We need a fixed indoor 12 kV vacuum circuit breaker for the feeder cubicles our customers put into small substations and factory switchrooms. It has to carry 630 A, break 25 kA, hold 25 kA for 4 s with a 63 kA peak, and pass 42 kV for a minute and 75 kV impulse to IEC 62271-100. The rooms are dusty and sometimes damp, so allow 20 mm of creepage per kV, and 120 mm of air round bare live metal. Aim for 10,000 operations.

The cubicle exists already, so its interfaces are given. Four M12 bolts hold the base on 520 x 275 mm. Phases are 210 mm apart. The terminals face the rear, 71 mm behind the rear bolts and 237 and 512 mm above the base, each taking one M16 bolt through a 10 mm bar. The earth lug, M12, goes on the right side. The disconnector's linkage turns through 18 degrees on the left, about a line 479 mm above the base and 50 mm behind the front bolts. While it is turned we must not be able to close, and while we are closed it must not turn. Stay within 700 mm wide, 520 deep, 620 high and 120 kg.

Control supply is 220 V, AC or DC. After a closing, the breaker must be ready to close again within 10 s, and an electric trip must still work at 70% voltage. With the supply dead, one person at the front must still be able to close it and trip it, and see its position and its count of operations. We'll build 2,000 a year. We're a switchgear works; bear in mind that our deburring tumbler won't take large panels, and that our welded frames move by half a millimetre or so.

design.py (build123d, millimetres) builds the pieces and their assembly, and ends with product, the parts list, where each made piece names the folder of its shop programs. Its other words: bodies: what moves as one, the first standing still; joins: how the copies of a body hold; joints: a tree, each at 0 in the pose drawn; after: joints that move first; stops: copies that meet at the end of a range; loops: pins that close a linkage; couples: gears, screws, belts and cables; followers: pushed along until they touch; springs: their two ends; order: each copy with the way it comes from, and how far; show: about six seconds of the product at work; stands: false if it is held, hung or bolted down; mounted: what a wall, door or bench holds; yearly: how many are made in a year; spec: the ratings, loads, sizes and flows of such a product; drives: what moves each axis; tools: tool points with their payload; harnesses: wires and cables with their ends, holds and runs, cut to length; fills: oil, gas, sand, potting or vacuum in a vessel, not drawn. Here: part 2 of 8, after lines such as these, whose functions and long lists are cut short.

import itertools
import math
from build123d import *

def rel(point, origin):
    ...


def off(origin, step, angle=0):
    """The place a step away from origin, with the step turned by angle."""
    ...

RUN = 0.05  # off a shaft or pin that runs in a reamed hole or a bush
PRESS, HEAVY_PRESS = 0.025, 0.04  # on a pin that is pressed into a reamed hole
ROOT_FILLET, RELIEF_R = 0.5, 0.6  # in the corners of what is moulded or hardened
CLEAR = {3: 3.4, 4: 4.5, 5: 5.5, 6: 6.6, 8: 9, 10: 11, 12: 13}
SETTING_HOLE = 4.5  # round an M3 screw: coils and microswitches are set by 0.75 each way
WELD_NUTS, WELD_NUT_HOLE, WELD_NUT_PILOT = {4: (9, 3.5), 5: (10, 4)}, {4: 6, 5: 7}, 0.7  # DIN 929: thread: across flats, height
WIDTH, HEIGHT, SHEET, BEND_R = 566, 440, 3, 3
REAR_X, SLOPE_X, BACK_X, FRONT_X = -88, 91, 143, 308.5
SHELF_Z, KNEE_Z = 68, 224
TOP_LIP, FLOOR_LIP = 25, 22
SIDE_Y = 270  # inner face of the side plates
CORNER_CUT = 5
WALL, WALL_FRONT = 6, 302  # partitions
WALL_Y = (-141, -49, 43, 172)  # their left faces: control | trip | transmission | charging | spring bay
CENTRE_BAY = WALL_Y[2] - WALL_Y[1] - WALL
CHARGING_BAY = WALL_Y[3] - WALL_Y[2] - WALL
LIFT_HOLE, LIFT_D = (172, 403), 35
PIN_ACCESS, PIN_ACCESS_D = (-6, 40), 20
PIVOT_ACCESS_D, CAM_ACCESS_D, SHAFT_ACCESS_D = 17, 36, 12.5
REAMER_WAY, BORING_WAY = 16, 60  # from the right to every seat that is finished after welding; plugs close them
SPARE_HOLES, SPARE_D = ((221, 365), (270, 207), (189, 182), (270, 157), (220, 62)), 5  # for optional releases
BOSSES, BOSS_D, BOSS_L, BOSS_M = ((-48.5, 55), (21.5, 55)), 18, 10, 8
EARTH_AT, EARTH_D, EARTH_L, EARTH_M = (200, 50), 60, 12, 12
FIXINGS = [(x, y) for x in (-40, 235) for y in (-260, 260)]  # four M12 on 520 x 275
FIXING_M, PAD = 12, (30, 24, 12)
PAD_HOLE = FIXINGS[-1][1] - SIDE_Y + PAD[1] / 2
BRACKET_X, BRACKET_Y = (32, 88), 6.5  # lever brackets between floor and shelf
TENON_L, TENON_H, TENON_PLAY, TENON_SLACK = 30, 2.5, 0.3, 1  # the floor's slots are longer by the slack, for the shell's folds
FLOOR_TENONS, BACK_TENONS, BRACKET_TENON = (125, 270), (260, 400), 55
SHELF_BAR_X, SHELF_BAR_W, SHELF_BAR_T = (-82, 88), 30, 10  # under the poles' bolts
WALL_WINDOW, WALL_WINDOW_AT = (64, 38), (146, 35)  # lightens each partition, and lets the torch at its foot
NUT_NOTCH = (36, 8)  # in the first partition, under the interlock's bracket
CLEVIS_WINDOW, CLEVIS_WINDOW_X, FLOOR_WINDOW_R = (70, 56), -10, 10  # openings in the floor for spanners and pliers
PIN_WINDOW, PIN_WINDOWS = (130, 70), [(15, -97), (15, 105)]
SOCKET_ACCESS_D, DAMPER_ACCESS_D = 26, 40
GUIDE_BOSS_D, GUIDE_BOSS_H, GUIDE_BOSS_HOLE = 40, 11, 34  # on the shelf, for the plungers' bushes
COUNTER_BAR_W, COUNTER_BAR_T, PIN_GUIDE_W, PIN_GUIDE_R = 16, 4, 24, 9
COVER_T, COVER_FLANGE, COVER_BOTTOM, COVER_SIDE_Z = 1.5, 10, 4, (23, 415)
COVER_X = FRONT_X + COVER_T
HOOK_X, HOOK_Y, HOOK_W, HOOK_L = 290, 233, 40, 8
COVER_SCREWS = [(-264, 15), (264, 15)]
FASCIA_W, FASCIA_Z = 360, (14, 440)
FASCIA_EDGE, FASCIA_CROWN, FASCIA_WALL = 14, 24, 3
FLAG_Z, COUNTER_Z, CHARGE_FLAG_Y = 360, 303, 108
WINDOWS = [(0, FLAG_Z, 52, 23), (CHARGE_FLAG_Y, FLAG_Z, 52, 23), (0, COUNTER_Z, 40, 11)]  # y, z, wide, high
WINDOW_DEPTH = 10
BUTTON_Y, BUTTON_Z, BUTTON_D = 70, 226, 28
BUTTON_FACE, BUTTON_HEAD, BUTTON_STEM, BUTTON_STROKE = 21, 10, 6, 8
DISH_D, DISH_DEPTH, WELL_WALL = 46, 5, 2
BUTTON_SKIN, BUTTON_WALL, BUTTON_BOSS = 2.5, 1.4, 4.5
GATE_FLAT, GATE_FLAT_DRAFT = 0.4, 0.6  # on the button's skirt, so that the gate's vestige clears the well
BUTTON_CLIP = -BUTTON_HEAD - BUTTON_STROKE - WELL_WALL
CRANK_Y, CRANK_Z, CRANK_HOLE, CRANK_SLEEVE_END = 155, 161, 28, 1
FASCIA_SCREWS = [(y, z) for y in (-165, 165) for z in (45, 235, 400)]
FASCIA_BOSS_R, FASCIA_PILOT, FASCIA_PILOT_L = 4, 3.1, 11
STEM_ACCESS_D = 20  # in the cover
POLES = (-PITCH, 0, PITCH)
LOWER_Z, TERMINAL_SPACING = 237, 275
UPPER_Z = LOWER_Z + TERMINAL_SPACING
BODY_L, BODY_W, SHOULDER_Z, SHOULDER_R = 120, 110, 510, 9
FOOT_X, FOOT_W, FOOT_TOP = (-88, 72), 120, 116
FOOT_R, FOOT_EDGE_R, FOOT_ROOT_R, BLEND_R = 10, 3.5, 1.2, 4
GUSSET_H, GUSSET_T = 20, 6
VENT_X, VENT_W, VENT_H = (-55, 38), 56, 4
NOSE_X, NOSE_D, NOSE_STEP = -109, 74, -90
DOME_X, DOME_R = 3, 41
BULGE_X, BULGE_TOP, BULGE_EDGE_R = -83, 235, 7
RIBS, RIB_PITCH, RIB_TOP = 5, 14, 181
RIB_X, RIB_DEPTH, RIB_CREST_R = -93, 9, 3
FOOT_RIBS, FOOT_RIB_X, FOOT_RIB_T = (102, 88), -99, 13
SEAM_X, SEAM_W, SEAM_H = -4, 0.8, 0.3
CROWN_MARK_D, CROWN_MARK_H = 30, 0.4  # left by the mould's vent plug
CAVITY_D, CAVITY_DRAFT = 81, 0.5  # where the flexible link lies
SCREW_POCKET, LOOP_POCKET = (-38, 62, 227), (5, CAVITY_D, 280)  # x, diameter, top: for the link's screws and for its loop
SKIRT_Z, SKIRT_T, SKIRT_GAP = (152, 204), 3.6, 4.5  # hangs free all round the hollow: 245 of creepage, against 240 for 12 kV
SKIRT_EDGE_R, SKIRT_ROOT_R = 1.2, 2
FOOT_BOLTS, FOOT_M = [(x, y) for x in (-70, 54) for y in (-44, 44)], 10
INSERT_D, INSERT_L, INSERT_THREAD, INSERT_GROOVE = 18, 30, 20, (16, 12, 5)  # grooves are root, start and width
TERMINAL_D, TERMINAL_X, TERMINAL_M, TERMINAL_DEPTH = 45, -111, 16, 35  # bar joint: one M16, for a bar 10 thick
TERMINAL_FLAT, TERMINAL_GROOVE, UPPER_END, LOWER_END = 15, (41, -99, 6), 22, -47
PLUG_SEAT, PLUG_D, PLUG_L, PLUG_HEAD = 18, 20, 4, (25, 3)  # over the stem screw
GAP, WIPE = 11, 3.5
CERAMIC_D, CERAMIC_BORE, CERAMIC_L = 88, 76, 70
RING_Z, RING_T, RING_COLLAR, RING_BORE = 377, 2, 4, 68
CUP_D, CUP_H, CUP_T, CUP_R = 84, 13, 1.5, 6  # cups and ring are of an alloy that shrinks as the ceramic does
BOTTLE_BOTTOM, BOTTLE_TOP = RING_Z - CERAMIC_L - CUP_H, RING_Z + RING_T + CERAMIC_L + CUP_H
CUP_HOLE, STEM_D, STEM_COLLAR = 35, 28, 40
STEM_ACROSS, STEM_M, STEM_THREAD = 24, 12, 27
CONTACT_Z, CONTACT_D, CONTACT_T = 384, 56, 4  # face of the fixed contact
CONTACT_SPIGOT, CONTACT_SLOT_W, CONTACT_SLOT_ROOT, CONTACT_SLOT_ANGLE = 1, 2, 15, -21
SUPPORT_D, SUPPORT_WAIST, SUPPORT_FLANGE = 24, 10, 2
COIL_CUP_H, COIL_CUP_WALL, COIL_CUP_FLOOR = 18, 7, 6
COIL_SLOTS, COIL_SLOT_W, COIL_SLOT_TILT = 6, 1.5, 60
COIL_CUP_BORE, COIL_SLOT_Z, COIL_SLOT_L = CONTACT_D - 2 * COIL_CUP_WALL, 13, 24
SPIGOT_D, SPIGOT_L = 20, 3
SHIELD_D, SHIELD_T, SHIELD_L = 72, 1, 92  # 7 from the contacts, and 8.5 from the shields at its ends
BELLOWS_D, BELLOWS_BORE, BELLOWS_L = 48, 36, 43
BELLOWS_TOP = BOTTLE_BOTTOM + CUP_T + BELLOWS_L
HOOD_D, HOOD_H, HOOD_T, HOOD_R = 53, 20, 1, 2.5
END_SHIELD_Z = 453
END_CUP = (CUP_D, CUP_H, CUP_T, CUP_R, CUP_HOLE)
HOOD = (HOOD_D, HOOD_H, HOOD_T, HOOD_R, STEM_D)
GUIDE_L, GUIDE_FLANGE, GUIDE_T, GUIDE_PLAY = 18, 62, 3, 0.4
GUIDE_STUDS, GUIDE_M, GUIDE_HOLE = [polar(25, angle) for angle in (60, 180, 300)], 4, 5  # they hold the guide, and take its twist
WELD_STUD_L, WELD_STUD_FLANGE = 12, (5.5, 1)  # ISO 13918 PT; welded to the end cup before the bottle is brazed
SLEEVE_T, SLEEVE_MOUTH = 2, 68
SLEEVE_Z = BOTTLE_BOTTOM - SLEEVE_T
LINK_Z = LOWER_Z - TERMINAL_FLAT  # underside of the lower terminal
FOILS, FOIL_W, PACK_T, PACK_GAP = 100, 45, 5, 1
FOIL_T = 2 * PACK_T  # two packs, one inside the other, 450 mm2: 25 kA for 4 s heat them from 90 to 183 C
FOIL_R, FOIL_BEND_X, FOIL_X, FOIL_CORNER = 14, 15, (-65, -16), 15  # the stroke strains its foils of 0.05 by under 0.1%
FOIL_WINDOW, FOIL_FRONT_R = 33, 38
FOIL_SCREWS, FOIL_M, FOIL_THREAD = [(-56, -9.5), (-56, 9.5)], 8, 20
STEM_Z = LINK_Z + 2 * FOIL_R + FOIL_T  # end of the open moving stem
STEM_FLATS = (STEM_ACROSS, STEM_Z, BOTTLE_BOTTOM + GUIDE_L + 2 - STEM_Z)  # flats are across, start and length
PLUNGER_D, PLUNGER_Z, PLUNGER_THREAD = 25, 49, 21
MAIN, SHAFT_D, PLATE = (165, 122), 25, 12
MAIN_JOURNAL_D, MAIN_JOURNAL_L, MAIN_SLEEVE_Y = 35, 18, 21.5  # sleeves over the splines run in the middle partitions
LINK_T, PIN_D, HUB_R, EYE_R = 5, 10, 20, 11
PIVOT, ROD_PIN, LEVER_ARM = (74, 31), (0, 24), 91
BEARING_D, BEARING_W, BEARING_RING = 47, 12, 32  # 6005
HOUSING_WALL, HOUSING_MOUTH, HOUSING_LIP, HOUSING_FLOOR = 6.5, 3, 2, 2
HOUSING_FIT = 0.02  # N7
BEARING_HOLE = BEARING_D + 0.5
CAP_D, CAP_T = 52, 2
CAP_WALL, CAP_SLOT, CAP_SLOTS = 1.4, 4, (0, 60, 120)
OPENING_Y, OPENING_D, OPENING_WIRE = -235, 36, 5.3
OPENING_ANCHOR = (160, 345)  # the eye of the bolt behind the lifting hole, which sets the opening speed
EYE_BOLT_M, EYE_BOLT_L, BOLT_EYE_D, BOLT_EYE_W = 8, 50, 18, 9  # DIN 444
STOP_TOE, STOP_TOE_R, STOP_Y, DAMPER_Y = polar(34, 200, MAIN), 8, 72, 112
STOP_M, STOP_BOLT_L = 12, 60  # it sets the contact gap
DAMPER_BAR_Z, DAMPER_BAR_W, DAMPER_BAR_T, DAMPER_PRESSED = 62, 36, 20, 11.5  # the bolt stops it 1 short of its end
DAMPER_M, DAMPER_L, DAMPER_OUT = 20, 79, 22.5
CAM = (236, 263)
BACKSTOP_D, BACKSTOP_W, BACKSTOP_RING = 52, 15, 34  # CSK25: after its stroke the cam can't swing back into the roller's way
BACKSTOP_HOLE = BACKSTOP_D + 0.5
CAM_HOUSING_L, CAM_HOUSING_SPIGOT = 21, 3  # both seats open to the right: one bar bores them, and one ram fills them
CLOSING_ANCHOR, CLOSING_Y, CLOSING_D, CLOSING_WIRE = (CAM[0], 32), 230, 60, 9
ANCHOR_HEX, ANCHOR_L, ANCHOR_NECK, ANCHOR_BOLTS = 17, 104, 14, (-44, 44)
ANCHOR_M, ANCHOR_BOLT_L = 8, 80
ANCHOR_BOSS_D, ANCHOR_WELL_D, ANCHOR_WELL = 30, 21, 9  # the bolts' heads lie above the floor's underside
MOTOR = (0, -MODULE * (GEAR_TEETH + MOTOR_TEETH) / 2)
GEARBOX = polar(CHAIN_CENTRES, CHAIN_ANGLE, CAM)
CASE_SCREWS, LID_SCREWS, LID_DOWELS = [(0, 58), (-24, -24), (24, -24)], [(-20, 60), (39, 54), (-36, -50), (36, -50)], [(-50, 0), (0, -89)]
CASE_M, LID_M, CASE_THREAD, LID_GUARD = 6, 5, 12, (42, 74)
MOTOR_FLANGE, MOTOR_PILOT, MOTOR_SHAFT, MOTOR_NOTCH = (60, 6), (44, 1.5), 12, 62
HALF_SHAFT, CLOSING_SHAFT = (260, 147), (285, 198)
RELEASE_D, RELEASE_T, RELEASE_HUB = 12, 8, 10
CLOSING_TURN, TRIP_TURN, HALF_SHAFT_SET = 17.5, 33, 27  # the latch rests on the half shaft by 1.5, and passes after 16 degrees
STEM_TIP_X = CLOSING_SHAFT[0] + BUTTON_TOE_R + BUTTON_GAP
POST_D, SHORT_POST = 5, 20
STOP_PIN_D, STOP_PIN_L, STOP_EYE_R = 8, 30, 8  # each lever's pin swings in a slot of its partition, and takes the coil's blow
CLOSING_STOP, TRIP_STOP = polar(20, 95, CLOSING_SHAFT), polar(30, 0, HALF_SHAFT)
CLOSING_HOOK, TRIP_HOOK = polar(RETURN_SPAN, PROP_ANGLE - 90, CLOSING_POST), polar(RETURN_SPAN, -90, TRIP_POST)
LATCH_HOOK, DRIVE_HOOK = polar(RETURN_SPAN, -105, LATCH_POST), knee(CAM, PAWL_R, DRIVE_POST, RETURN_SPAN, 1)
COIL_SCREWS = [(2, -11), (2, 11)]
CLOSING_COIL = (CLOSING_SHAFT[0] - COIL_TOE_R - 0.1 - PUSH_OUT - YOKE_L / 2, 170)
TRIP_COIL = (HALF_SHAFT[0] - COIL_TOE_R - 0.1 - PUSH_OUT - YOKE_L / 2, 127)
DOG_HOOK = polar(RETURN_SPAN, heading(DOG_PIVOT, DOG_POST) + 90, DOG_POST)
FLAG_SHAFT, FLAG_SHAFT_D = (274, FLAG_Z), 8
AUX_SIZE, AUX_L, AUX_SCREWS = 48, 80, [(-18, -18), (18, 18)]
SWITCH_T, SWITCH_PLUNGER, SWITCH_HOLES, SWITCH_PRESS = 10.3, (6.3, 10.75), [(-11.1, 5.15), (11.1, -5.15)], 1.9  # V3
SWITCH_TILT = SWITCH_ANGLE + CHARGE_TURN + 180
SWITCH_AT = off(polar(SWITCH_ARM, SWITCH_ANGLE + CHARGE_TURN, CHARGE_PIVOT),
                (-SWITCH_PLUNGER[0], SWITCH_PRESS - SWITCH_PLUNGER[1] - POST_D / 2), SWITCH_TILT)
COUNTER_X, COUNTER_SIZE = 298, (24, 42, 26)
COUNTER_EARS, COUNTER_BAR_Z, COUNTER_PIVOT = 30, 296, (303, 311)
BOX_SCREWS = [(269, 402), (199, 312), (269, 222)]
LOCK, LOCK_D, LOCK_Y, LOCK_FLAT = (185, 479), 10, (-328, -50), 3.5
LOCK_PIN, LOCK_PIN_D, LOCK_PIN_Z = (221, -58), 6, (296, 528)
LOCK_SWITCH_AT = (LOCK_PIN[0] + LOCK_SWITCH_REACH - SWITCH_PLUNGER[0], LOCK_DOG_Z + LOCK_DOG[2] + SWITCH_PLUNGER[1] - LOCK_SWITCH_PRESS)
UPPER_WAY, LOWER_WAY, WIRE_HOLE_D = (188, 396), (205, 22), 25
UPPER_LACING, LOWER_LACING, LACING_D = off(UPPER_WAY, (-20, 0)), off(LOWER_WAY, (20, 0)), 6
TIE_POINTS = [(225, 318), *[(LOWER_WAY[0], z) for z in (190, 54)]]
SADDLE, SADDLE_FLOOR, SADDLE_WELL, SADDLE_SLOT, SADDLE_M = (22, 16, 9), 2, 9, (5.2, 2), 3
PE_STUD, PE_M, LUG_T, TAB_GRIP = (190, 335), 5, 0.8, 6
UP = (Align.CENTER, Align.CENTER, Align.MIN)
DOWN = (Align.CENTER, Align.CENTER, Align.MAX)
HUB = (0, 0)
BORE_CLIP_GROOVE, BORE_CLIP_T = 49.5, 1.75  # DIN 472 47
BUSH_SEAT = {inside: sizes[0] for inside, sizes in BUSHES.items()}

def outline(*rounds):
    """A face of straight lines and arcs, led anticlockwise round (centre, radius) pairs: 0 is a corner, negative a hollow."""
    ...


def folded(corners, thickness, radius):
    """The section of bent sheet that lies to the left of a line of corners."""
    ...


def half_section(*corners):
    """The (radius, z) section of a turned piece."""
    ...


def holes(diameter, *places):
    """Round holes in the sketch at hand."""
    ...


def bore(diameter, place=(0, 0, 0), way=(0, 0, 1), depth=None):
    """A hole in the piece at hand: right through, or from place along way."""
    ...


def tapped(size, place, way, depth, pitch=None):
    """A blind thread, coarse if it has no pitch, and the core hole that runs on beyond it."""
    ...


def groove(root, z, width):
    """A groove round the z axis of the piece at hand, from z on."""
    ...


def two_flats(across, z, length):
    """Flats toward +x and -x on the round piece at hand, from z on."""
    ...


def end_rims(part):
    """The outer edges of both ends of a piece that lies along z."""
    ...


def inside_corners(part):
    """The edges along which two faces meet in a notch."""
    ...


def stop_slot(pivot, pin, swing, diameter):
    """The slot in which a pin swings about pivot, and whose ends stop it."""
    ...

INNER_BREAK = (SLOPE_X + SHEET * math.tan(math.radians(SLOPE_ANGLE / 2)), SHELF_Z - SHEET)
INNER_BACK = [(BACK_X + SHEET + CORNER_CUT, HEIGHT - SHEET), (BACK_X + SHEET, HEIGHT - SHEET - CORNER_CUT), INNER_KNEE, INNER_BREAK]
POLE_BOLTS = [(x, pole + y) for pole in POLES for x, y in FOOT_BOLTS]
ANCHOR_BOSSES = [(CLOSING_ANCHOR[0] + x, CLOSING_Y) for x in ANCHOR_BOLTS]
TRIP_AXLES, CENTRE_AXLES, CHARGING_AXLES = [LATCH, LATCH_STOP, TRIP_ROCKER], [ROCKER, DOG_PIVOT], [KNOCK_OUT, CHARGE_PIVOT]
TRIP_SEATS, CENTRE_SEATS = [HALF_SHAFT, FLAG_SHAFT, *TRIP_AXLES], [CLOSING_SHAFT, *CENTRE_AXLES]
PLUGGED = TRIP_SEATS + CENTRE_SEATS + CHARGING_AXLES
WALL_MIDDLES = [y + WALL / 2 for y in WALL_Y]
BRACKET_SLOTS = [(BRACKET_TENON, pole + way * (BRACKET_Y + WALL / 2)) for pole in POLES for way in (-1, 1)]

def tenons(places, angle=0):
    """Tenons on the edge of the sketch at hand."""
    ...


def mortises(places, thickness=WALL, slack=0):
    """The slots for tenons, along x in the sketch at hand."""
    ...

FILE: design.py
def make_floor():
    with BuildPart() as floor:
        with BuildSketch(Plane.XZ):
            add(folded([(REAR_X, 0), (FRONT_X, 0), (FRONT_X, FLOOR_LIP)], SHEET, BEND_R))
        extrude(amount=WIDTH / 2, both=True)
        with BuildSketch():
            with Locations(*[(CLEVIS_WINDOW_X, y) for y in POLES]):
                RectangleRounded(*CLEVIS_WINDOW, FLOOR_WINDOW_R)
            with Locations(*PIN_WINDOWS):
                RectangleRounded(*PIN_WINDOW, FLOOR_WINDOW_R)
            for diameter, places in ((SOCKET_ACCESS_D, [*POLE_BOLTS, *ANCHOR_BOSSES, (STOP_TOE[0], STOP_Y)]),
                                     (CLEAR[FIXING_M], FIXINGS), (DAMPER_ACCESS_D, [(STOP_TOE[0], DAMPER_Y)])):
                with Locations(*places):
                    Circle(diameter / 2)
            mortises([*BRACKET_SLOTS, *itertools.product(FLOOR_TENONS, WALL_MIDDLES)], slack=TENON_SLACK)
            mortises([(x, way * (SIDE_Y + SHEET / 2)) for x in FLOOR_TENONS for way in (-1, 1)], SHEET, TENON_SLACK)
        extrude(amount=SHEET, mode=Mode.SUBTRACT)
        for y, z in COVER_SCREWS:
            bore(WELD_NUT_HOLE[5], (FRONT_X, y, z), (1, 0, 0))
    return floor.part


def side_plate(*further):
    """A side plate with further (diameter, places) holes."""
    rear, front, top, shelf = REAR_X + SHEET, FRONT_X - SHEET, HEIGHT - SHEET, SHELF_Z - SHEET
    with BuildPart() as side:
        with BuildSketch():
            Polygon((rear, SHEET), (front - CORNER_CUT, SHEET), (front, SHEET + CORNER_CUT),
                    (front, top - CORNER_CUT), (front - CORNER_CUT, top),
                    *INNER_BACK, (rear + CORNER_CUT, shelf), (rear, shelf - CORNER_CUT), align=None)
            tenons([(x, SHEET) for x in FLOOR_TENONS])
            for diameter, places in ((LIFT_D, [LIFT_HOLE]), (BEARING_HOLE, [MAIN]),
                                     (PIVOT_ACCESS_D, [PIVOT]), (PIN_ACCESS_D, [PIN_ACCESS]), (CLEAR[BOSS_M], BOSSES), *further):
                holes(diameter, *places)
        extrude(amount=SHEET)
    return side.part


def make_left_side_plate():
    return side_plate((CAM_ACCESS_D, [CAM]), (SHAFT_ACCESS_D, [HALF_SHAFT]), (SPARE_D, SPARE_HOLES), (CLEAR[4], BOX_SCREWS))


def make_right_side_plate():  # tools, shafts and axles go in through its holes
    return side_plate((BORING_WAY, [CAM]), (REAMER_WAY, PLUGGED), (CLEAR[EARTH_M], [EARTH_AT]))


def partition(bores, *openings):
    """A wall between two bays, with its (diameter, places) holes and further openings."""
    with BuildPart() as wall:
        with BuildSketch():
            Polygon((INNER_BREAK[0], SHEET), (WALL_FRONT, SHEET), (WALL_FRONT, HEIGHT - SHEET - CORNER_CUT),
                    (WALL_FRONT - CORNER_CUT, HEIGHT - SHEET), *INNER_BACK, align=None)
            tenons([(x, SHEET) for x in FLOOR_TENONS])
            tenons([(BACK_X + SHEET, z) for z in BACK_TENONS], 90)
            for diameter, places in bores:
                holes(diameter, *places)
            with Locations(WALL_WINDOW_AT):
                RectangleRounded(*WALL_WINDOW, FLOOR_WINDOW_R, mode=Mode.SUBTRACT)
            for opening in openings:
                add(opening, mode=Mode.SUBTRACT)
        extrude(amount=WALL)
    return wall.part


WIRE_HOLES, MAIN_WAY = (WIRE_HOLE_D, [UPPER_WAY, LOWER_WAY]), (BEARING_D - 2 * HOUSING_LIP, [MAIN])
CENTRE_BAY_HOLES = [WIRE_HOLES, (LACING_D + 1, [UPPER_LACING, LOWER_LACING]), (BUSH_SEAT[MAIN_JOURNAL_D], [MAIN]),
                    (BUSH_SEAT[RELEASE_D], [CLOSING_SHAFT]), (PIN_D, CENTRE_AXLES), (SADDLE_M, TIE_POINTS[2:])]


def make_control_partition():
    return partition([WIRE_HOLES, MAIN_WAY, (CAM_ACCESS_D, [CAM]), (BUSH_SEAT[RELEASE_D], [HALF_SHAFT]), (PIN_D, [FLAG_SHAFT, *TRIP_AXLES]),
                      (POST_D, [LATCH_HOOK]), (CLEAR[4], [off(FLAG_SHAFT, screw) for screw in AUX_SCREWS]),
                      (SADDLE_M, TIE_POINTS), (PE_M, [PE_STUD])],
                     Pos(LOCK[0], HEIGHT - SHEET) * RectangleRounded(NUT_NOTCH[0], 2 * NUT_NOTCH[1], BEND_R))


def make_trip_partition():
    return partition([*CENTRE_BAY_HOLES, (BEARING_HOLE, [CAM]), (BUSH_SEAT[RELEASE_D], [HALF_SHAFT]), (PIN_D, [FLAG_SHAFT, *TRIP_AXLES]),
                      (POST_D, [TRIP_HOOK]), (SETTING_HOLE, [off(TRIP_COIL, screw) for screw in COIL_SCREWS]),
                      (SETTING_HOLE, [off(LOCK_SWITCH_AT, (x, -z)) for x, z in SWITCH_HOLES])],
                     stop_slot(HALF_SHAFT, TRIP_STOP, TRIP_TURN, STOP_PIN_D))


def make_closing_partition():
    motor = off(GEARBOX, MOTOR)
    return partition([*CENTRE_BAY_HOLES, (BACKSTOP_HOLE, [CAM]), (REAMER_WAY, TRIP_SEATS), (PIN_D, CHARGING_AXLES),
                      (POST_D, [CLOSING_HOOK, DOG_HOOK]), (SETTING_HOLE, [off(CLOSING_COIL, screw) for screw in COIL_SCREWS])],
                     stop_slot(CLOSING_SHAFT, CLOSING_STOP, CLOSING_TURN, STOP_PIN_D),
                     outline((motor, MOTOR_NOTCH / 2), ((FRONT_X, motor[1]), MOTOR_NOTCH / 2)))


def make_gear_partition():
    return partition([MAIN_WAY, (BACKSTOP_HOLE, [CAM]), (REAMER_WAY, TRIP_SEATS + CENTRE_SEATS),
                      (PIN_D, CHARGING_AXLES), (CLEAR[CASE_M], [off(GEARBOX, screw) for screw in CASE_SCREWS]),
                      (SETTING_HOLE, [off(SWITCH_AT, screw, SWITCH_TILT) for screw in SWITCH_HOLES])])


def housing(diameter, wide, stock=0):
    """A ring that is welded on at z = 0, with a seat and a lip for a bearing. stock: what is left for boring the welded frame in line."""
    seat = HOUSING_MOUTH + wide
    with BuildPart() as ring:
        Cylinder(diameter / 2 + HOUSING_WALL, seat + HOUSING_FLOOR, align=UP)
        chamfer(ring.edges().sort_by(Axis.Z)[-1], 1)
        bore(diameter - 2 * HOUSING_LIP)
        bore(diameter + 4, depth=HOUSING_MOUTH)
        bore(diameter - HOUSING_FIT - 2 * stock, depth=seat - stock)
        chamfer(ring.edges(Select.LAST).filter_by(GeomType.CIRCLE).sort_by(Axis.Z)[0], 0.5 + stock)
    return ring.part


def make_bearing_housing():
    return housing(BEARING_D, BEARING_W)


CAM_HOUSING_GROOVE = (BORE_CLIP_GROOVE, HOUSING_MOUTH + BEARING_W, BORE_CLIP_T + 0.1)


def make_cam_housing(stock=0):  # its spigot stands in the partition, under z = 0
    with BuildPart() as ring:
        add(stepped((BEARING_HOLE - 2 * RUN, -CAM_HOUSING_SPIGOT, 0), (BEARING_D + 2 * HOUSING_WALL, 0, CAM_HOUSING_L)))
        bore(BEARING_D - 2 * HOUSING_LIP)
        bore(BEARING_D - HOUSING_FIT - 2 * stock, (0, 0, HOUSING_MOUTH + stock), depth=CAM_HOUSING_L)
        chamfer(ring.edges(Select.LAST).filter_by(GeomType.CIRCLE).sort_by(Axis.Z)[-1], 0.5 + stock)
        bore(BORE_CLIP_GROOVE, (0, 0, CAM_HOUSING_GROOVE[1]), depth=CAM_HOUSING_GROOVE[2])
    return ring.part


def make_backstop_housing():
    return housing(BACKSTOP_D, BACKSTOP_W)


def make_guide_boss():  # its spigot stands in the shelf, under z = 0
    with BuildPart() as boss:
        add(stepped((GUIDE_BOSS_HOLE - 2 * RUN, -SHEET, 0), (GUIDE_BOSS_D, 0, GUIDE_BOSS_H)))
        bore(BUSH_SEAT[PLUNGER_D])
    return boss.part


def make_lever_bracket():
    with BuildPart() as bracket:
        with BuildSketch():
            with Locations(rel((BRACKET_X[0], SHEET), PIVOT)):
                Rectangle(BRACKET_X[1] - BRACKET_X[0], SHELF_Z - 2 * SHEET, align=Align.MIN)
            tenons([rel((BRACKET_TENON, z), PIVOT) for z in (SHEET, SHELF_Z - SHEET)])
            holes(PIN_D, HUB)
        extrude(amount=WALL)
    return bracket.part


def make_anchor_boss():  # its spigot stands in the floor
    with BuildPart() as boss:
        add(stepped((SOCKET_ACCESS_D - 2 * RUN, 0, SHEET), (ANCHOR_BOSS_D, SHEET, CLOSING_ANCHOR[1] - ANCHOR_HEX / 2)))
        bore(CLEAR[ANCHOR_M])
        bore(ANCHOR_WELL_D, depth=ANCHOR_WELL)
    return boss.part


def make_shelf_bar():  # leads the pull of a short circuit on the pole's bolts into the shell's folds
    with BuildPart() as bar:
        with Locations((sum(SHELF_BAR_X) / 2, 0)):
            Box(SHELF_BAR_X[1] - SHELF_BAR_X[0], SHELF_BAR_W, SHELF_BAR_T)
        for x, _ in FOOT_BOLTS[::2]:
            bore(CLEAR[FOOT_M], (x, 0, 0))
    return bar.part


def make_spring_bracket():  # in the corner of back wall and side plate
    back, side = BACK_X + SHEET - OPENING_ANCHOR[0], -SIDE_Y - OPENING_Y
    corners = [(back, -back), (back, side + CORNER_CUT), (back + CORNER_CUT, side), (-back, side)]
    with BuildPart() as bracket:
        with BuildSketch():
            add(outline((HUB, -back), *[(corner, 0) for corner in corners]))
            holes(CLEAR[EYE_BOLT_M], HUB)
        extrude(amount=WALL)
    return bracket.part


def make_fixing_pad():
    with BuildPart() as pad:
        Box(*PAD, align=UP)
        bore(FIXING_M, (0, PAD_HOLE, 0))
    return pad.part


def tapped_boss(diameter, length, thread):
    with BuildPart() as boss:
        Cylinder(diameter / 2, length, align=UP)
        chamfer(boss.edges().sort_by(Axis.Z)[-1], 0.8)
        bore(thread)
    return boss.part


def make_side_boss():
    return tapped_boss(BOSS_D, BOSS_L, BOSS_M)


def make_earth_boss():
    return tapped_boss(EARTH_D, EARTH_L, EARTH_M)


def make_damper_bar():
    with BuildPart() as bar:
        Box(DAMPER_BAR_W, CHARGING_BAY, DAMPER_BAR_T, align=(Align.CENTER, Align.MIN, Align.MIN))
        bore(STOP_M, (0, STOP_Y - WALL_Y[2] - WALL, 0))
        bore(DAMPER_M, (0, DAMPER_Y - WALL_Y[2] - WALL, 0))
    return bar.part


def make_counter_bar():
    with BuildPart() as bar:
        with BuildSketch():
            Rectangle(CENTRE_BAY, COUNTER_BAR_W)
            holes(4, (-COUNTER_EARS, 0), (COUNTER_EARS, 0))
        extrude(amount=COUNTER_BAR_T)
    return bar.part


def make_pin_guide():
    reach = WALL_Y[1] - LOCK_PIN[1]
    with BuildPart() as guide:
        with BuildSketch():
            add(outline(((PIN_GUIDE_W / 2, reach), 0), ((-PIN_GUIDE_W / 2, reach), 0), (HUB, PIN_GUIDE_R)))
            holes(LOCK_PIN_D + 0.3, HUB)
        extrude(amount=SHEET)
    return guide.part


def make_lacing_bar():  # the harness is tied to it
    with BuildPart() as bar:
        Cylinder(LACING_D / 2, WALL_Y[3] - WALL_Y[0] - WALL, align=UP)
    return bar.part


def make_shaft_cap():
    skirt, wall, barb = BEARING_HOLE / 2 - 0.1, CAP_WALL, 0.55
    with BuildPart() as cap:
        revolve(half_section((0, CAP_T), (CAP_D / 2, CAP_T), (CAP_D / 2, 0), (skirt, 0),
                             (skirt, -SHEET - 0.1), (skirt + barb, -SHEET - 0.3), (skirt + barb, -SHEET - 0.8),
                             (skirt - 0.4, -SHEET - 2.6), (skirt - wall, -SHEET - 2.6), (skirt - wall - 0.1, 0), (0, 0)), Axis.Z)
        fillet(cap.edges().filter_by(GeomType.CIRCLE).sort_by(SortBy.RADIUS)[0], 0.6)
        fillet(cap.edges().filter_by(GeomType.CIRCLE).sort_by(Axis.Z)[-1], 1.5)
        for angle in CAP_SLOTS:  # six fingers
            Box(CAP_D, CAP_SLOT, 2 * SHEET, rotation=(0, 0, angle), align=DOWN, mode=Mode.SUBTRACT)
    return cap.part


# Cover, fascia and buttons


def make_front_cover():
    top, side_h = HEIGHT + COVER_T, COVER_SIDE_Z[1] - COVER_SIDE_Z[0]
    with BuildPart() as cover:
        with BuildSketch(Plane.XZ):  # face and top flange
            add(folded([(COVER_X, COVER_BOTTOM), (COVER_X, top), (COVER_X - COVER_FLANGE, top)], COVER_T, BEND_R))
        extrude(amount=WIDTH / 2, both=True)
        with BuildSketch(Plane.XZ.offset(HOOK_Y), Plane.XZ.offset(-HOOK_Y)):  # hooks
            add(folded([(COVER_X - COVER_FLANGE, top), (HOOK_X, top), (HOOK_X, top - HOOK_L)], COVER_T, COVER_T))
        extrude(amount=HOOK_W / 2, both=True)
        with Locations(*[(COVER_X, way * WIDTH / 2, sum(COVER_SIDE_Z) / 2) for way in (-1, 1)]):
            Box(4 * COVER_T, 4 * COVER_T + 1, side_h + 2 * COVER_T, mode=Mode.SUBTRACT)  # bend reliefs
        with BuildSketch(Plane.XY.offset(COVER_SIDE_Z[0])):  # side flanges
            add(folded([(COVER_X - COVER_FLANGE, -WIDTH / 2), (COVER_X, -WIDTH / 2),
                        (COVER_X, WIDTH / 2), (COVER_X - COVER_FLANGE, WIDTH / 2)], COVER_T, COVER_T))
        extrude(amount=side_h)
        with BuildSketch(Plane.YZ.offset(FRONT_X)):  # openings behind the fascia
            for y, z, wide, high in WINDOWS[:2]:
                with Locations((y, z)):
                    RectangleRounded(wide, high, 1)
            with Locations((0, COUNTER_Z - HOOK_L / 2)):
                RectangleRounded(COUNTER_SIZE[1] + 4, COUNTER_SIZE[2] + HOOK_L + 4, 2)
            for diameter, places in ((STEM_ACCESS_D, [(-BUTTON_Y, BUTTON_Z), (BUTTON_Y, BUTTON_Z)]),
                                     (CRANK_HOLE, [(CRANK_Y, CRANK_Z)]), (CLEAR[4], FASCIA_SCREWS), (CLEAR[5], COVER_SCREWS)):
                with Locations(*places):
                    Circle(diameter / 2)
        extrude(amount=COVER_T, mode=Mode.SUBTRACT)
    return cover.part


BOW_R = ((FASCIA_W / 2) ** 2 + (FASCIA_CROWN - FASCIA_EDGE) ** 2) / (2 * (FASCIA_CROWN - FASCIA_EDGE))


def bow_height(y):
    return FASCIA_CROWN - BOW_R + math.sqrt(BOW_R**2 - y**2)


def bowed_panel(inset):
    """The fascia's outside, or with an inset the room under it."""
    reach = FASCIA_W / 2 + 5
    with BuildPart() as panel:
        with BuildSketch():
            with Locations((0, sum(FASCIA_Z) / 2)):
                Rectangle(FASCIA_W - 2 * inset, FASCIA_Z[1] - FASCIA_Z[0] - 2 * inset)
        extrude(amount=FASCIA_CROWN + 1, taper=1.5)
        with BuildSketch(Plane.XZ):
            with BuildLine():
                bow = ThreePointArc(*[(y, bow_height(y) - inset) for y in (-reach, 0, reach)])
                Polyline(bow @ 1, (reach, -1), (-reach, -1), bow @ 0)
            make_face()
        extrude(amount=2 * HEIGHT, both=True, mode=Mode.INTERSECT)
        fillet(panel.edges().filter_by(lambda edge: edge.center().Z > 1), 1 if inset else 2)
    return panel.part


def make_fascia():  # drawn from the front, z toward the viewer
    well, wall = BUTTON_D / 2 + 0.25, WELL_WALL
    rim, floor = bow_height(BUTTON_Y), BUTTON_FACE - BUTTON_HEAD - BUTTON_STROKE
    throat, flare = rim - DISH_DEPTH, DISH_D - well
    buttons = [(-BUTTON_Y, BUTTON_Z), (BUTTON_Y, BUTTON_Z)]
    with BuildPart() as pot:
        revolve(half_section((0, floor - wall), (well + wall, floor - wall), (well + wall + 0.3, throat - wall),
                             (flare, rim + DISH_DEPTH - FASCIA_WALL), (0, rim + DISH_DEPTH - FASCIA_WALL)), Axis.Z)
    with BuildPart() as dish:
        revolve(half_section((0, floor), (well, floor), (well + 0.2, throat), (flare, rim + DISH_DEPTH), (0, rim + DISH_DEPTH)), Axis.Z)
        with Locations((0, 0, floor)):  # the corner's radius is sunk, so that the button seats
            Torus(well - ROOT_FILLET, ROOT_FILLET)
    with BuildPart() as room:
        add(bowed_panel(FASCIA_WALL))
        for y, z, wide, high in WINDOWS:
            with BuildSketch(Plane((y, z, bow_height(y) - WINDOW_DEPTH))):
                Rectangle(wide + FASCIA_WALL, high + FASCIA_WALL)
            extrude(amount=2 * WINDOW_DEPTH, taper=-1, mode=Mode.SUBTRACT)
        with Locations(*buttons):
            add(pot.part, mode=Mode.SUBTRACT)
        with Locations((CRANK_Y, CRANK_Z, CRANK_SLEEVE_END)):
            Cone(CRANK_HOLE / 2 + wall, CRANK_HOLE / 2 + wall + 0.4, FASCIA_CROWN, align=UP, mode=Mode.SUBTRACT)
        with Locations(*FASCIA_SCREWS):  # screw bosses
            Cone(FASCIA_BOSS_R, FASCIA_BOSS_R + 0.4, FASCIA_CROWN, align=UP, mode=Mode.SUBTRACT)
    with BuildPart() as fascia:
        add(bowed_panel(0))
        add(room.part, mode=Mode.SUBTRACT)
        for y, z, wide, high in WINDOWS:
            with BuildSketch(Plane((y, z, FASCIA_CROWN + 1))):
                Rectangle(wide, high)
            extrude(amount=-FASCIA_CROWN, taper=1, mode=Mode.SUBTRACT)
        fillet(inside_corners(fascia.part), ROOT_FILLET)
        with Locations(*buttons):
            add(dish.part, mode=Mode.SUBTRACT)
            Cylinder(BUTTON_STEM / 2 + 0.12, FASCIA_CROWN, mode=Mode.SUBTRACT)
        with Locations((CRANK_Y, CRANK_Z)):
            Cone(CRANK_HOLE / 2 - 0.3, CRANK_HOLE / 2 + 0.1, FASCIA_CROWN, align=UP, mode=Mode.SUBTRACT)
        for y, z in FASCIA_SCREWS:
            bore(FASCIA_PILOT, (y, z, 0), depth=FASCIA_PILOT_L)
    return fascia.part


def make_button():  # its face is z = 0
    face, boss = BUTTON_SKIN, BUTTON_SKIN + BUTTON_BOSS
    with BuildPart() as button:
        revolve(half_section((0, 0), (BUTTON_D / 2 - 0.2, 0), (BUTTON_D / 2, -BUTTON_HEAD),
                             (BUTTON_D / 2 - BUTTON_WALL, -BUTTON_HEAD), (BUTTON_D / 2 - BUTTON_WALL - 0.2, -face),
                             (BUTTON_STEM / 2 + BUTTON_WALL + 0.1, -face), (BUTTON_STEM / 2 + BUTTON_WALL, -boss),
                             ((BUTTON_STEM - 0.08) / 2, -boss), ((BUTTON_STEM - 0.08) / 2, -face), (0, -face)), Axis.Z)
        fillet(button.edges().filter_by(GeomType.CIRCLE).sort_by(Axis.Z)[-1], 1.2)
        fillet(button.edges().filter_by(GeomType.CIRCLE).filter_by_position(Axis.Z, -face - 0.1, -face + 0.1).sort_by(SortBy.RADIUS)[1:],
               0.5)
        with Locations(Location((BUTTON_D / 2 - GATE_FLAT, 0, -BUTTON_HEAD), (0, -GATE_FLAT_DRAFT, 0))):
            Box(BUTTON_WALL, BUTTON_D, BUTTON_D, align=(Align.MIN, Align.CENTER, Align.CENTER), mode=Mode.SUBTRACT)
    return button.part


def make_button_stem():  # measured from the button's face
    with BuildPart() as stem:
        with Locations((0, 0, -BUTTON_SKIN)):
            Cylinder(BUTTON_STEM / 2, COVER_X + BUTTON_FACE - BUTTON_SKIN - STEM_TIP_X, align=DOWN)
        chamfer(end_rims(stem.part), 0.4)
        clip_groove(BUTTON_STEM, BUTTON_CLIP, -1)
    return stem.part


# Pole: pieces that occur once in a pole keep the height at which they stand in the open breaker


def nose(domed):
    """The epoxy round a terminal, along x."""
    with BuildPart() as boss:
        with BuildSketch():
            with BuildLine():
                flank = Polyline((NOSE_X, 0), (NOSE_X, NOSE_D / 2 - 0.5), (NOSE_STEP, NOSE_D / 2),
                                 (NOSE_STEP + 1, NOSE_D / 2 + 1), (DOME_X, DOME_R))
                if domed:
                    end = CenterArc((DOME_X, 0), DOME_R, 90, -90)
                else:
                    end = Line(flank @ 1, (DOME_X, 0))
                Line(end @ 1, flank @ 0)
            make_face()
        revolve(axis=Axis.X)
        fillet(boss.edges().filter_by(GeomType.CIRCLE).sort_by(Axis.X)[0], 2)
    return boss.part


def terminal_bar(end, flat_from=None, top_flat=None):
    """A terminal before it is drilled: along x, with a groove that keys it in the epoxy, and its flats."""
    with BuildPart() as turned:
        with Locations((0, 0, TERMINAL_X)):
            Cylinder(TERMINAL_D / 2, end - TERMINAL_X, align=UP)
        fillet(turned.edges().sort_by(Axis.Z)[-1], 3)
        chamfer(turned.edges().sort_by(Axis.Z)[0], 1)
        groove(*TERMINAL_GROOVE)
    with BuildPart() as bar:
        add(turned.part, rotation=(0, 90, 0))
        if flat_from:
            with Locations((flat_from, 0, -TERMINAL_FLAT)):
                Box(BODY_L, BODY_L, TERMINAL_D, align=(Align.MIN, Align.CENTER, Align.MAX), mode=Mode.SUBTRACT)
        if top_flat:
            with Locations((flat_from, 0, top_flat)):
                Box(BODY_L, BODY_L, TERMINAL_D, align=(Align.MIN, Align.CENTER, Align.MIN), mode=Mode.SUBTRACT)
    return bar.part


UPPER_BAR, LOWER_BAR = (UPPER_END, -STEM_COLLAR / 2 - 4, PLUG_SEAT), (LOWER_END, FOIL_X[0] - 2)


def sleeve_outside():
    ceramic, cup, top = CERAMIC_D / 2 + SLEEVE_T, CUP_D / 2 + SLEEVE_T, BOTTLE_TOP + SLEEVE_T
    with BuildPart() as sleeve:
        with BuildSketch(Plane.XZ):
            add(outline(((0, SLEEVE_Z), 0), ((ceramic - 2 * SLEEVE_T, SLEEVE_Z + 2 * SLEEVE_T), 2 * SLEEVE_T),
                        ((ceramic, BOTTLE_TOP - CUP_H + SLEEVE_T), 0),
                        ((cup - CUP_R - SLEEVE_T, BOTTLE_TOP - CUP_R), CUP_R + SLEEVE_T), ((0, top), 0)))
        revolve(axis=Axis.Z)
    return sleeve.part


def rounded_slab(rear, front, wide, z, high, radius):
    """An upright body with round ends in plan, and a rounded top edge."""
    with BuildPart() as slab:
        with BuildSketch(Plane(((rear + front) / 2, 0, z))):
            SlotOverall(front - rear, wide)
        extrude(amount=high)
        fillet(slab.edges().group_by(Axis.Z)[-1], radius)
    return slab.part


RIB_R = (BODY_W - 1) / 2


def creepage_ribs():
    """Round crests and valleys, from the top crest at z = 0 downward."""
    crest, low, waves = RIB_CREST_R, -RIBS * RIB_PITCH, []
    for z in range(low + RIB_PITCH, RIB_PITCH, RIB_PITCH):
        waves += [((RIB_R - crest, z), crest), ((RIB_R - RIB_DEPTH + crest, z + RIB_PITCH / 2), -crest)]
    with BuildPart() as ribs:
        with BuildSketch(Plane.XZ):
            add(outline(((0, low), 0), *waves[:-1], ((0, RIB_PITCH), 0)))
        revolve(axis=Axis.Z)
    return ribs.part


def mould_seam():
    """Where the mould's halves meet: up both flanks and over the dome."""
    side = [((FOOT_W / 2 + SEAM_H, SHELF_Z + VENT_H), 0), ((FOOT_W / 2 - FOOT_EDGE_R, FOOT_TOP - FOOT_EDGE_R), FOOT_EDGE_R + SEAM_H),
            ((BODY_W / 2 + SEAM_H, FOOT_TOP + SEAM_H), 0),
            ((BODY_W / 2 - SHOULDER_R, SHOULDER_Z - SHOULDER_R), SHOULDER_R + SEAM_H), ((DOME_R, SHOULDER_Z + SEAM_H), 0)]
    return outline(*side, ((0, UPPER_Z), DOME_R), *[((-y, z), radius) for (y, z), radius in side[::-1]])


def crown_mark():
    with BuildPart() as mark:
        add(nose(True))
        Cylinder(CROWN_MARK_D / 2, 2 * DOME_R, align=UP, mode=Mode.INTERSECT)
    return mark.part


def pole_foot():
    with BuildPart() as foot:
        with BuildSketch(Plane((sum(FOOT_X) / 2, 0, SHELF_Z))):
            RectangleRounded(FOOT_X[1] - FOOT_X[0], FOOT_W, FOOT_R)
        extrude(amount=FOOT_TOP - SHELF_Z)
        fillet(foot.edges().group_by(Axis.Z)[-1], FOOT_EDGE_R)
        with Locations((sum(VENT_X) / 2, 0, SHELF_Z)):  # vents between the four pads
            Box(VENT_X[1] - VENT_X[0], 2 * FOOT_W, VENT_H, align=UP, mode=Mode.SUBTRACT)
            Box(2 * FOOT_W, VENT_W, VENT_H, align=UP, mode=Mode.SUBTRACT)
    return foot.part

def foot_rib():
    """A tapered rib across the back of the foot, which runs out round the corners."""
    reach = FOOT_RIB_T
    half = (FOOT_W - 1) / 2 - reach
    section = Plane.XZ * outline(((0, -FOOT_RIB_T / 2), 0), ((0, FOOT_RIB_T / 2), 0),
                                 ((RIB_DEPTH - reach, FOOT_RIB_T / 2), 0), ((RIB_CREST_R - reach, 0), RIB_CREST_R))
    with BuildPart() as rib:
        extrude(section, half, both=True)
        for way in (-1, 1):
            revolve(Pos(Y=way * half) * section, Axis((0, way * half, 0), (0, 0, -way)), 180)
    return Pos(X=FOOT_RIB_X + reach) * rib.part


def gusset():
    root, toe = BODY_L / 2 - GUSSET_T, FOOT_X[1] - FOOT_EDGE_R
    with BuildPart() as web:
        with BuildSketch(Plane.XZ):
            Polygon((root, FOOT_TOP - 1), (toe, FOOT_TOP - 1), (root, FOOT_TOP + GUSSET_H * (toe - root) / (toe - BODY_L / 2)), align=None)
        extrude(amount=GUSSET_T / 2, both=True)
        fillet(web.edges().sort_by(SortBy.LENGTH)[-2:], GUSSET_T / 3)
    return web.part


def hollow_plan(z, grow=0):
    """The hollow's outline round the flexible link, laid at a height."""
    rear, front = (((x, 0), diameter / 2 + grow) for x, diameter, _ in (SCREW_POCKET, LOOP_POCKET))
    return Plane.XY.offset(z) * outline(rear, (HUB, CAVITY_D / 2 + grow), front, (HUB, CAVITY_D / 2 + grow))


def pole_hollow():
    """The room for rod and link. The groove behind the skirt opens downward: no dust settles in it, and one core forms it all."""
    (edge, root), roof = SKIRT_Z, SCREW_POCKET[2]
    with BuildPart() as hollow:
        extrude(hollow_plan(root, SKIRT_T + SKIRT_GAP), root - SHELF_Z, (0, 0, -1), taper=-CAVITY_DRAFT)
        extrude(hollow_plan(root, SKIRT_T), root - edge, (0, 0, -1), taper=CAVITY_DRAFT, mode=Mode.SUBTRACT)
        fillet(hollow.edges().group_by(Axis.Z)[-1], SKIRT_ROOT_R)
        extrude(hollow_plan(roof), roof - SHELF_Z, (0, 0, -1), taper=-CAVITY_DRAFT)
        fillet(hollow.edges().filter_by_position(Axis.Z, edge - 0.1, edge + 0.1), SKIRT_EDGE_R)
        for x, diameter, top in ((0, CAVITY_D, SLEEVE_Z), LOOP_POCKET):
            with Locations((x, 0, roof)):
                Cone(diameter / 2, diameter / 2 - (top - roof) * math.tan(math.radians(CAVITY_DRAFT)), top - roof, align=UP)
    return hollow.part


def make_pole_body():
    with BuildPart() as body:
        add(rounded_slab(-BODY_L / 2, BODY_L / 2, BODY_W, FOOT_TOP, SHOULDER_Z - FOOT_TOP, SHOULDER_R))
        for z in (UPPER_Z, LOWER_Z):
            column, boss = body.part, nose(z == UPPER_Z).moved(Location((0, 0, z), (-90, 0, 0)))
            add(boss)
            fillet(new_edges(column, boss, combined=body.part), BLEND_R)
        add(rounded_slab(BULGE_X, BODY_W / 2, BODY_W, FOOT_TOP, BULGE_TOP - FOOT_TOP, BULGE_EDGE_R))
        fillet(inside_corners(body.part).filter_by_position(Axis.X, BULGE_X - BLEND_R, 0), BLEND_R)
        add(pole_foot())
        fillet(body.faces().filter_by(Plane.XY).filter_by_position(Axis.Z, FOOT_TOP - 1, FOOT_TOP + 1)[0].inner_wires()[0].edges(),
               FOOT_ROOT_R)
        with Locations((RIB_X + RIB_R, 0, RIB_TOP)):
            add(creepage_ribs())
        with Locations(*[(0, 0, z) for z in FOOT_RIBS]):
            add(foot_rib())
        add(gusset())
        extrude(Plane.YZ.offset(SEAM_X) * mould_seam(), SEAM_W / 2, both=True)
        with Locations((0, 0, UPPER_Z + CROWN_MARK_H)):
            add(crown_mark())
        add(pole_hollow(), mode=Mode.SUBTRACT)
        add(sleeve_outside(), mode=Mode.SUBTRACT)  # what is cast in
        bore(STEM_COLLAR, (0, 0, BOTTLE_TOP), depth=UPPER_Z - TERMINAL_FLAT - BOTTLE_TOP)
        for z, bar in ((UPPER_Z, UPPER_BAR), (LOWER_Z, LOWER_BAR)):
            with Locations((0, 0, z)):
                add(terminal_bar(*bar), mode=Mode.SUBTRACT)
        with Locations((0, 0, UPPER_Z + PLUG_SEAT)):
            add(make_terminal_plug(), mode=Mode.SUBTRACT)
        with Locations(*[(x, y, SHELF_Z) for x, y in FOOT_BOLTS]):
            add(insert_outside(), mode=Mode.SUBTRACT)
    return body.part


def insert_outside():
    with BuildPart() as insert:
        with BuildSketch():
            RegularPolygon(INSERT_D / 2, 6, major_radius=False)
        extrude(amount=INSERT_L)
        groove(*INSERT_GROOVE)
    return insert.part


def make_foot_insert():
    with BuildPart() as insert:
        add(insert_outside())
        tapped(FOOT_M, (0, 0, 0), (0, 0, 1), INSERT_THREAD)
    return insert.part


def make_upper_terminal():
    with BuildPart() as terminal:
        add(terminal_bar(*UPPER_BAR))
        tapped(TERMINAL_M, (TERMINAL_X, 0, 0), (1, 0, 0), TERMINAL_DEPTH)
        bore(CLEAR[STEM_M])
        bore(PLUG_D, depth=TERMINAL_D)
    return terminal.part


def make_terminal_plug():  # keeps the resin off the stem screw, and rounds the field over it
    with BuildPart() as plug:
        Cylinder(PLUG_HEAD[0] / 2, PLUG_HEAD[1], align=UP)
        Cylinder(PLUG_D / 2 + PRESS, PLUG_L, align=DOWN)
        fillet(plug.edges().sort_by(Axis.Z)[-1], PLUG_HEAD[1] - 0.5)
        chamfer(plug.edges().sort_by(Axis.Z)[0], 0.5)
    return plug.part


def make_lower_terminal():
    with BuildPart() as terminal:
        add(terminal_bar(*LOWER_BAR))
        tapped(TERMINAL_M, (TERMINAL_X, 0, 0), (1, 0, 0), TERMINAL_DEPTH)
        for x, y in FOIL_SCREWS:
            tapped(FOIL_M, (x, y, -TERMINAL_FLAT), (0, 0, 1), FOIL_THREAD)
    return terminal.part


def bottle_outside():
    """The interrupter without its moving stem."""
    cup, low, high = CUP_D / 2, BOTTLE_BOTTOM + CUP_H, BOTTLE_TOP - CUP_H
    with BuildPart() as bottle:
        with BuildSketch(Plane.XZ):
            add(outline(((0, BOTTLE_BOTTOM), 0), ((cup - CUP_R, BOTTLE_BOTTOM + CUP_R), CUP_R),
                        *[(corner, 0) for corner in ((cup, low), (CERAMIC_D / 2, low), (CERAMIC_D / 2, high), (cup, high))],
                        ((cup - CUP_R, BOTTLE_TOP - CUP_R), CUP_R), ((0, BOTTLE_TOP), 0)))
        revolve(axis=Axis.Z)
        with Locations((0, 0, BOTTLE_TOP)):
            Cylinder(STEM_COLLAR / 2, UPPER_Z - TERMINAL_FLAT - BOTTLE_TOP, align=UP)
    return bottle.part


def make_silicone_sleeve():
    with BuildPart() as sleeve:
        add(sleeve_outside())
        add(bottle_outside(), mode=Mode.SUBTRACT)
        bore(SLEEVE_MOUTH, (0, 0, SLEEVE_Z), depth=SLEEVE_T)
    return sleeve.part


def make_ceramic():
    with BuildPart() as ceramic:
        Cylinder(CERAMIC_D / 2, CERAMIC_L, align=UP)
        bore(CERAMIC_BORE)
        chamfer(ceramic.edges().filter_by(GeomType.CIRCLE), 0.5)
    return ceramic.part


def make_centre_ring():  # its collar centres both ceramics and both vapour shields
    with BuildPart() as ring:
        add(tube(CERAMIC_D, RING_BORE, RING_T))
        with Locations((0, 0, -RING_COLLAR)):
            add(tube(CERAMIC_BORE - 1, SHIELD_D + 0.2, RING_T + 2 * RING_COLLAR))
    return ring.part


def drawn_cup(diameter, high, wall, radius, hole):
    """A drawn cup on its pierced bottom."""
    with BuildPart() as cup:
        with BuildSketch(Plane.XZ):
            add(folded([(hole / 2, 0), (diameter / 2, 0), (diameter / 2, high)], wall, radius - wall))
        revolve(axis=Axis.Z)
    return cup.part


def make_end_cup():
    return drawn_cup(*END_CUP)


def make_vapour_shield():
    with BuildPart() as shield:
        add(tube(SHIELD_D, SHIELD_D - 2 * SHIELD_T, (SHIELD_L - RING_T) / 2))
        fillet(shield.edges().group_by(Axis.Z)[0], 0.45 * SHIELD_T)
    return shield.part


def make_bellows_shield():  # the same cup shields the fixed end
    return drawn_cup(*HOOD)


def make_bellows():
    return tube(BELLOWS_D, BELLOWS_BORE, BELLOWS_L)


def make_fixed_stem():
    end, top = CONTACT_Z + CONTACT_T + COIL_CUP_H, UPPER_Z - TERMINAL_FLAT
    with BuildPart() as stem:
        add(stepped((SPIGOT_D - RUN, end - SPIGOT_L, end), (STEM_D - RUN, end, END_SHIELD_Z),
                    (CUP_HOLE - RUN, END_SHIELD_Z, BOTTLE_TOP), (STEM_COLLAR, BOTTLE_TOP, top)))
        tapped(STEM_M, (0, 0, top), (0, 0, -1), STEM_THREAD)
    return stem.part


def make_moving_stem():
    end, collar = CONTACT_Z - GAP - CONTACT_T - COIL_CUP_H, BELLOWS_TOP + HOOD_T
    with BuildPart() as stem:
        add(stepped((STEM_D - RUN, STEM_Z, collar), (CUP_HOLE, collar, end), (SPIGOT_D - RUN, end, end + SPIGOT_L)))
        two_flats(*STEM_FLATS)  # they keep the bellows from twisting
        tapped(STEM_M, (0, 0, STEM_Z), (0, 0, 1), STEM_THREAD)
    return stem.part


def plain_contact_cup():
    with BuildPart() as cup:
        Cylinder(CONTACT_D / 2, COIL_CUP_H, align=UP)
        bore(COIL_CUP_BORE, (0, 0, COIL_CUP_FLOOR), depth=COIL_CUP_H)
        bore(SPIGOT_D)
    return cup.part


def make_contact_cup():  # its slanted slots turn the current into an axial field
    with BuildPart() as cup:
        add(plain_contact_cup())
        with Locations((0, 0, COIL_SLOT_Z)):
            with PolarLocations(COIL_CUP_BORE / 2, COIL_SLOTS):
                Box(3 * COIL_CUP_WALL, COIL_SLOT_W, COIL_SLOT_L, rotation=(COIL_SLOT_TILT, 0, 0), mode=Mode.SUBTRACT)
    return cup.part


SUPPORT_L = COIL_CUP_H - COIL_CUP_FLOOR - CONTACT_SPIGOT
SUPPORT_GROOVE = (SUPPORT_WAIST, SUPPORT_FLANGE, SUPPORT_L - 2 * SUPPORT_FLANGE)


def make_contact_support():  # takes the closing blow off the slotted cup, and carries little current
    with BuildPart() as support:
        add(stepped((SPIGOT_D - RUN, SPIGOT_L - COIL_CUP_FLOOR, 0), (SUPPORT_D, 0, SUPPORT_L)))
        groove(*SUPPORT_GROOVE)
    return support.part


def make_contact():
    with BuildPart() as contact:
        Cylinder(CONTACT_D / 2, CONTACT_T, align=UP)
        fillet(contact.edges().sort_by(Axis.Z)[-1], 2)
        Cylinder((COIL_CUP_BORE - RUN) / 2, CONTACT_SPIGOT, align=DOWN)
        with BuildSketch():  # slots against eddy currents, over those of the cup
            with PolarLocations(CONTACT_D / 2, COIL_SLOTS, CONTACT_SLOT_ANGLE):
                SlotCenterToCenter(CONTACT_D - 2 * CONTACT_SLOT_ROOT, CONTACT_SLOT_W)
        extrude(amount=CONTACT_T, both=True, mode=Mode.SUBTRACT)
    return contact.part


def make_stem_guide():
    root = (CUP_HOLE - GUIDE_PLAY) / 2
    with BuildPart() as guide:
        Cylinder(GUIDE_FLANGE / 2, GUIDE_T, align=DOWN)
        Cone(root, root - 0.2, GUIDE_L, align=UP)
        Torus(root + RELIEF_R, RELIEF_R, mode=Mode.SUBTRACT)  # the root's radius is sunk, so that the flange seats
        with BuildSketch(Plane.XY.offset(GUIDE_L)):
            Circle(STEM_D / 2 + 0.1)
            Rectangle(STEM_ACROSS + 0.2, 2 * STEM_D, mode=Mode.INTERSECT)
        extrude(amount=-GUIDE_L - GUIDE_T, taper=-0.6, mode=Mode.SUBTRACT)
        for place in GUIDE_STUDS:
            bore(GUIDE_HOLE, (*place, 0))
            bore(WELD_STUD_FLANGE[0] + GUIDE_HOLE - GUIDE_M, (*place, 0), (0, 0, -1), WELD_STUD_FLANGE[1] + 0.2)
    return guide.part


def foil_pack(layer, bend_x):  # foils that are welded into one at both ends and bend singly in the loop; drawn solid
    under, half, wide = LINK_Z - FOIL_T, FOIL_W / 2, (FOIL_W + FOIL_WINDOW) / 2
    bend, inside, outside = (bend_x, LINK_Z + FOIL_R), FOIL_R + layer * PACK_T, FOIL_R + (layer + 1) * PACK_T
    with BuildPart() as pack:
        with BuildSketch(Plane.XZ):
            add(outline(((FOIL_X[0], bend[1] - outside), 0), (bend, outside), ((FOIL_X[1], bend[1] + outside), 0),
                        ((FOIL_X[1], bend[1] + inside), 0), (bend, -inside), ((FOIL_X[0], bend[1] - inside), 0)))
        extrude(amount=FOIL_W, both=True)
        with BuildSketch():  # beside the window it keeps its whole section
            add(outline(*[((FOIL_X[0] + FOIL_CORNER, way * (half - FOIL_CORNER)), FOIL_CORNER) for way in (1, -1)], (HUB, wide),
                        ((LOOP_POCKET[0], 0), FOIL_FRONT_R), (HUB, wide)))
        extrude(amount=BOTTLE_BOTTOM, mode=Mode.INTERSECT)
        with BuildSketch(Plane.YZ):  # and narrows round the loop
            side = [(wide + 1, under - 1), (wide + 1, LINK_Z), (half, STEM_Z - FOIL_T - 1), (half, BOTTLE_BOTTOM)]
            Polygon(*side, *[(-y, z) for y, z in side[::-1]], align=None)
        extrude(amount=BODY_L, both=True, mode=Mode.INTERSECT)
        bore(FOIL_WINDOW, (0, 0, under), depth=FOIL_T + FOIL_R)
        bore(CLEAR[STEM_M])
        for x, y in FOIL_SCREWS:
            bore(CLEAR[FOIL_M], (x, y, 0))
    return pack.part
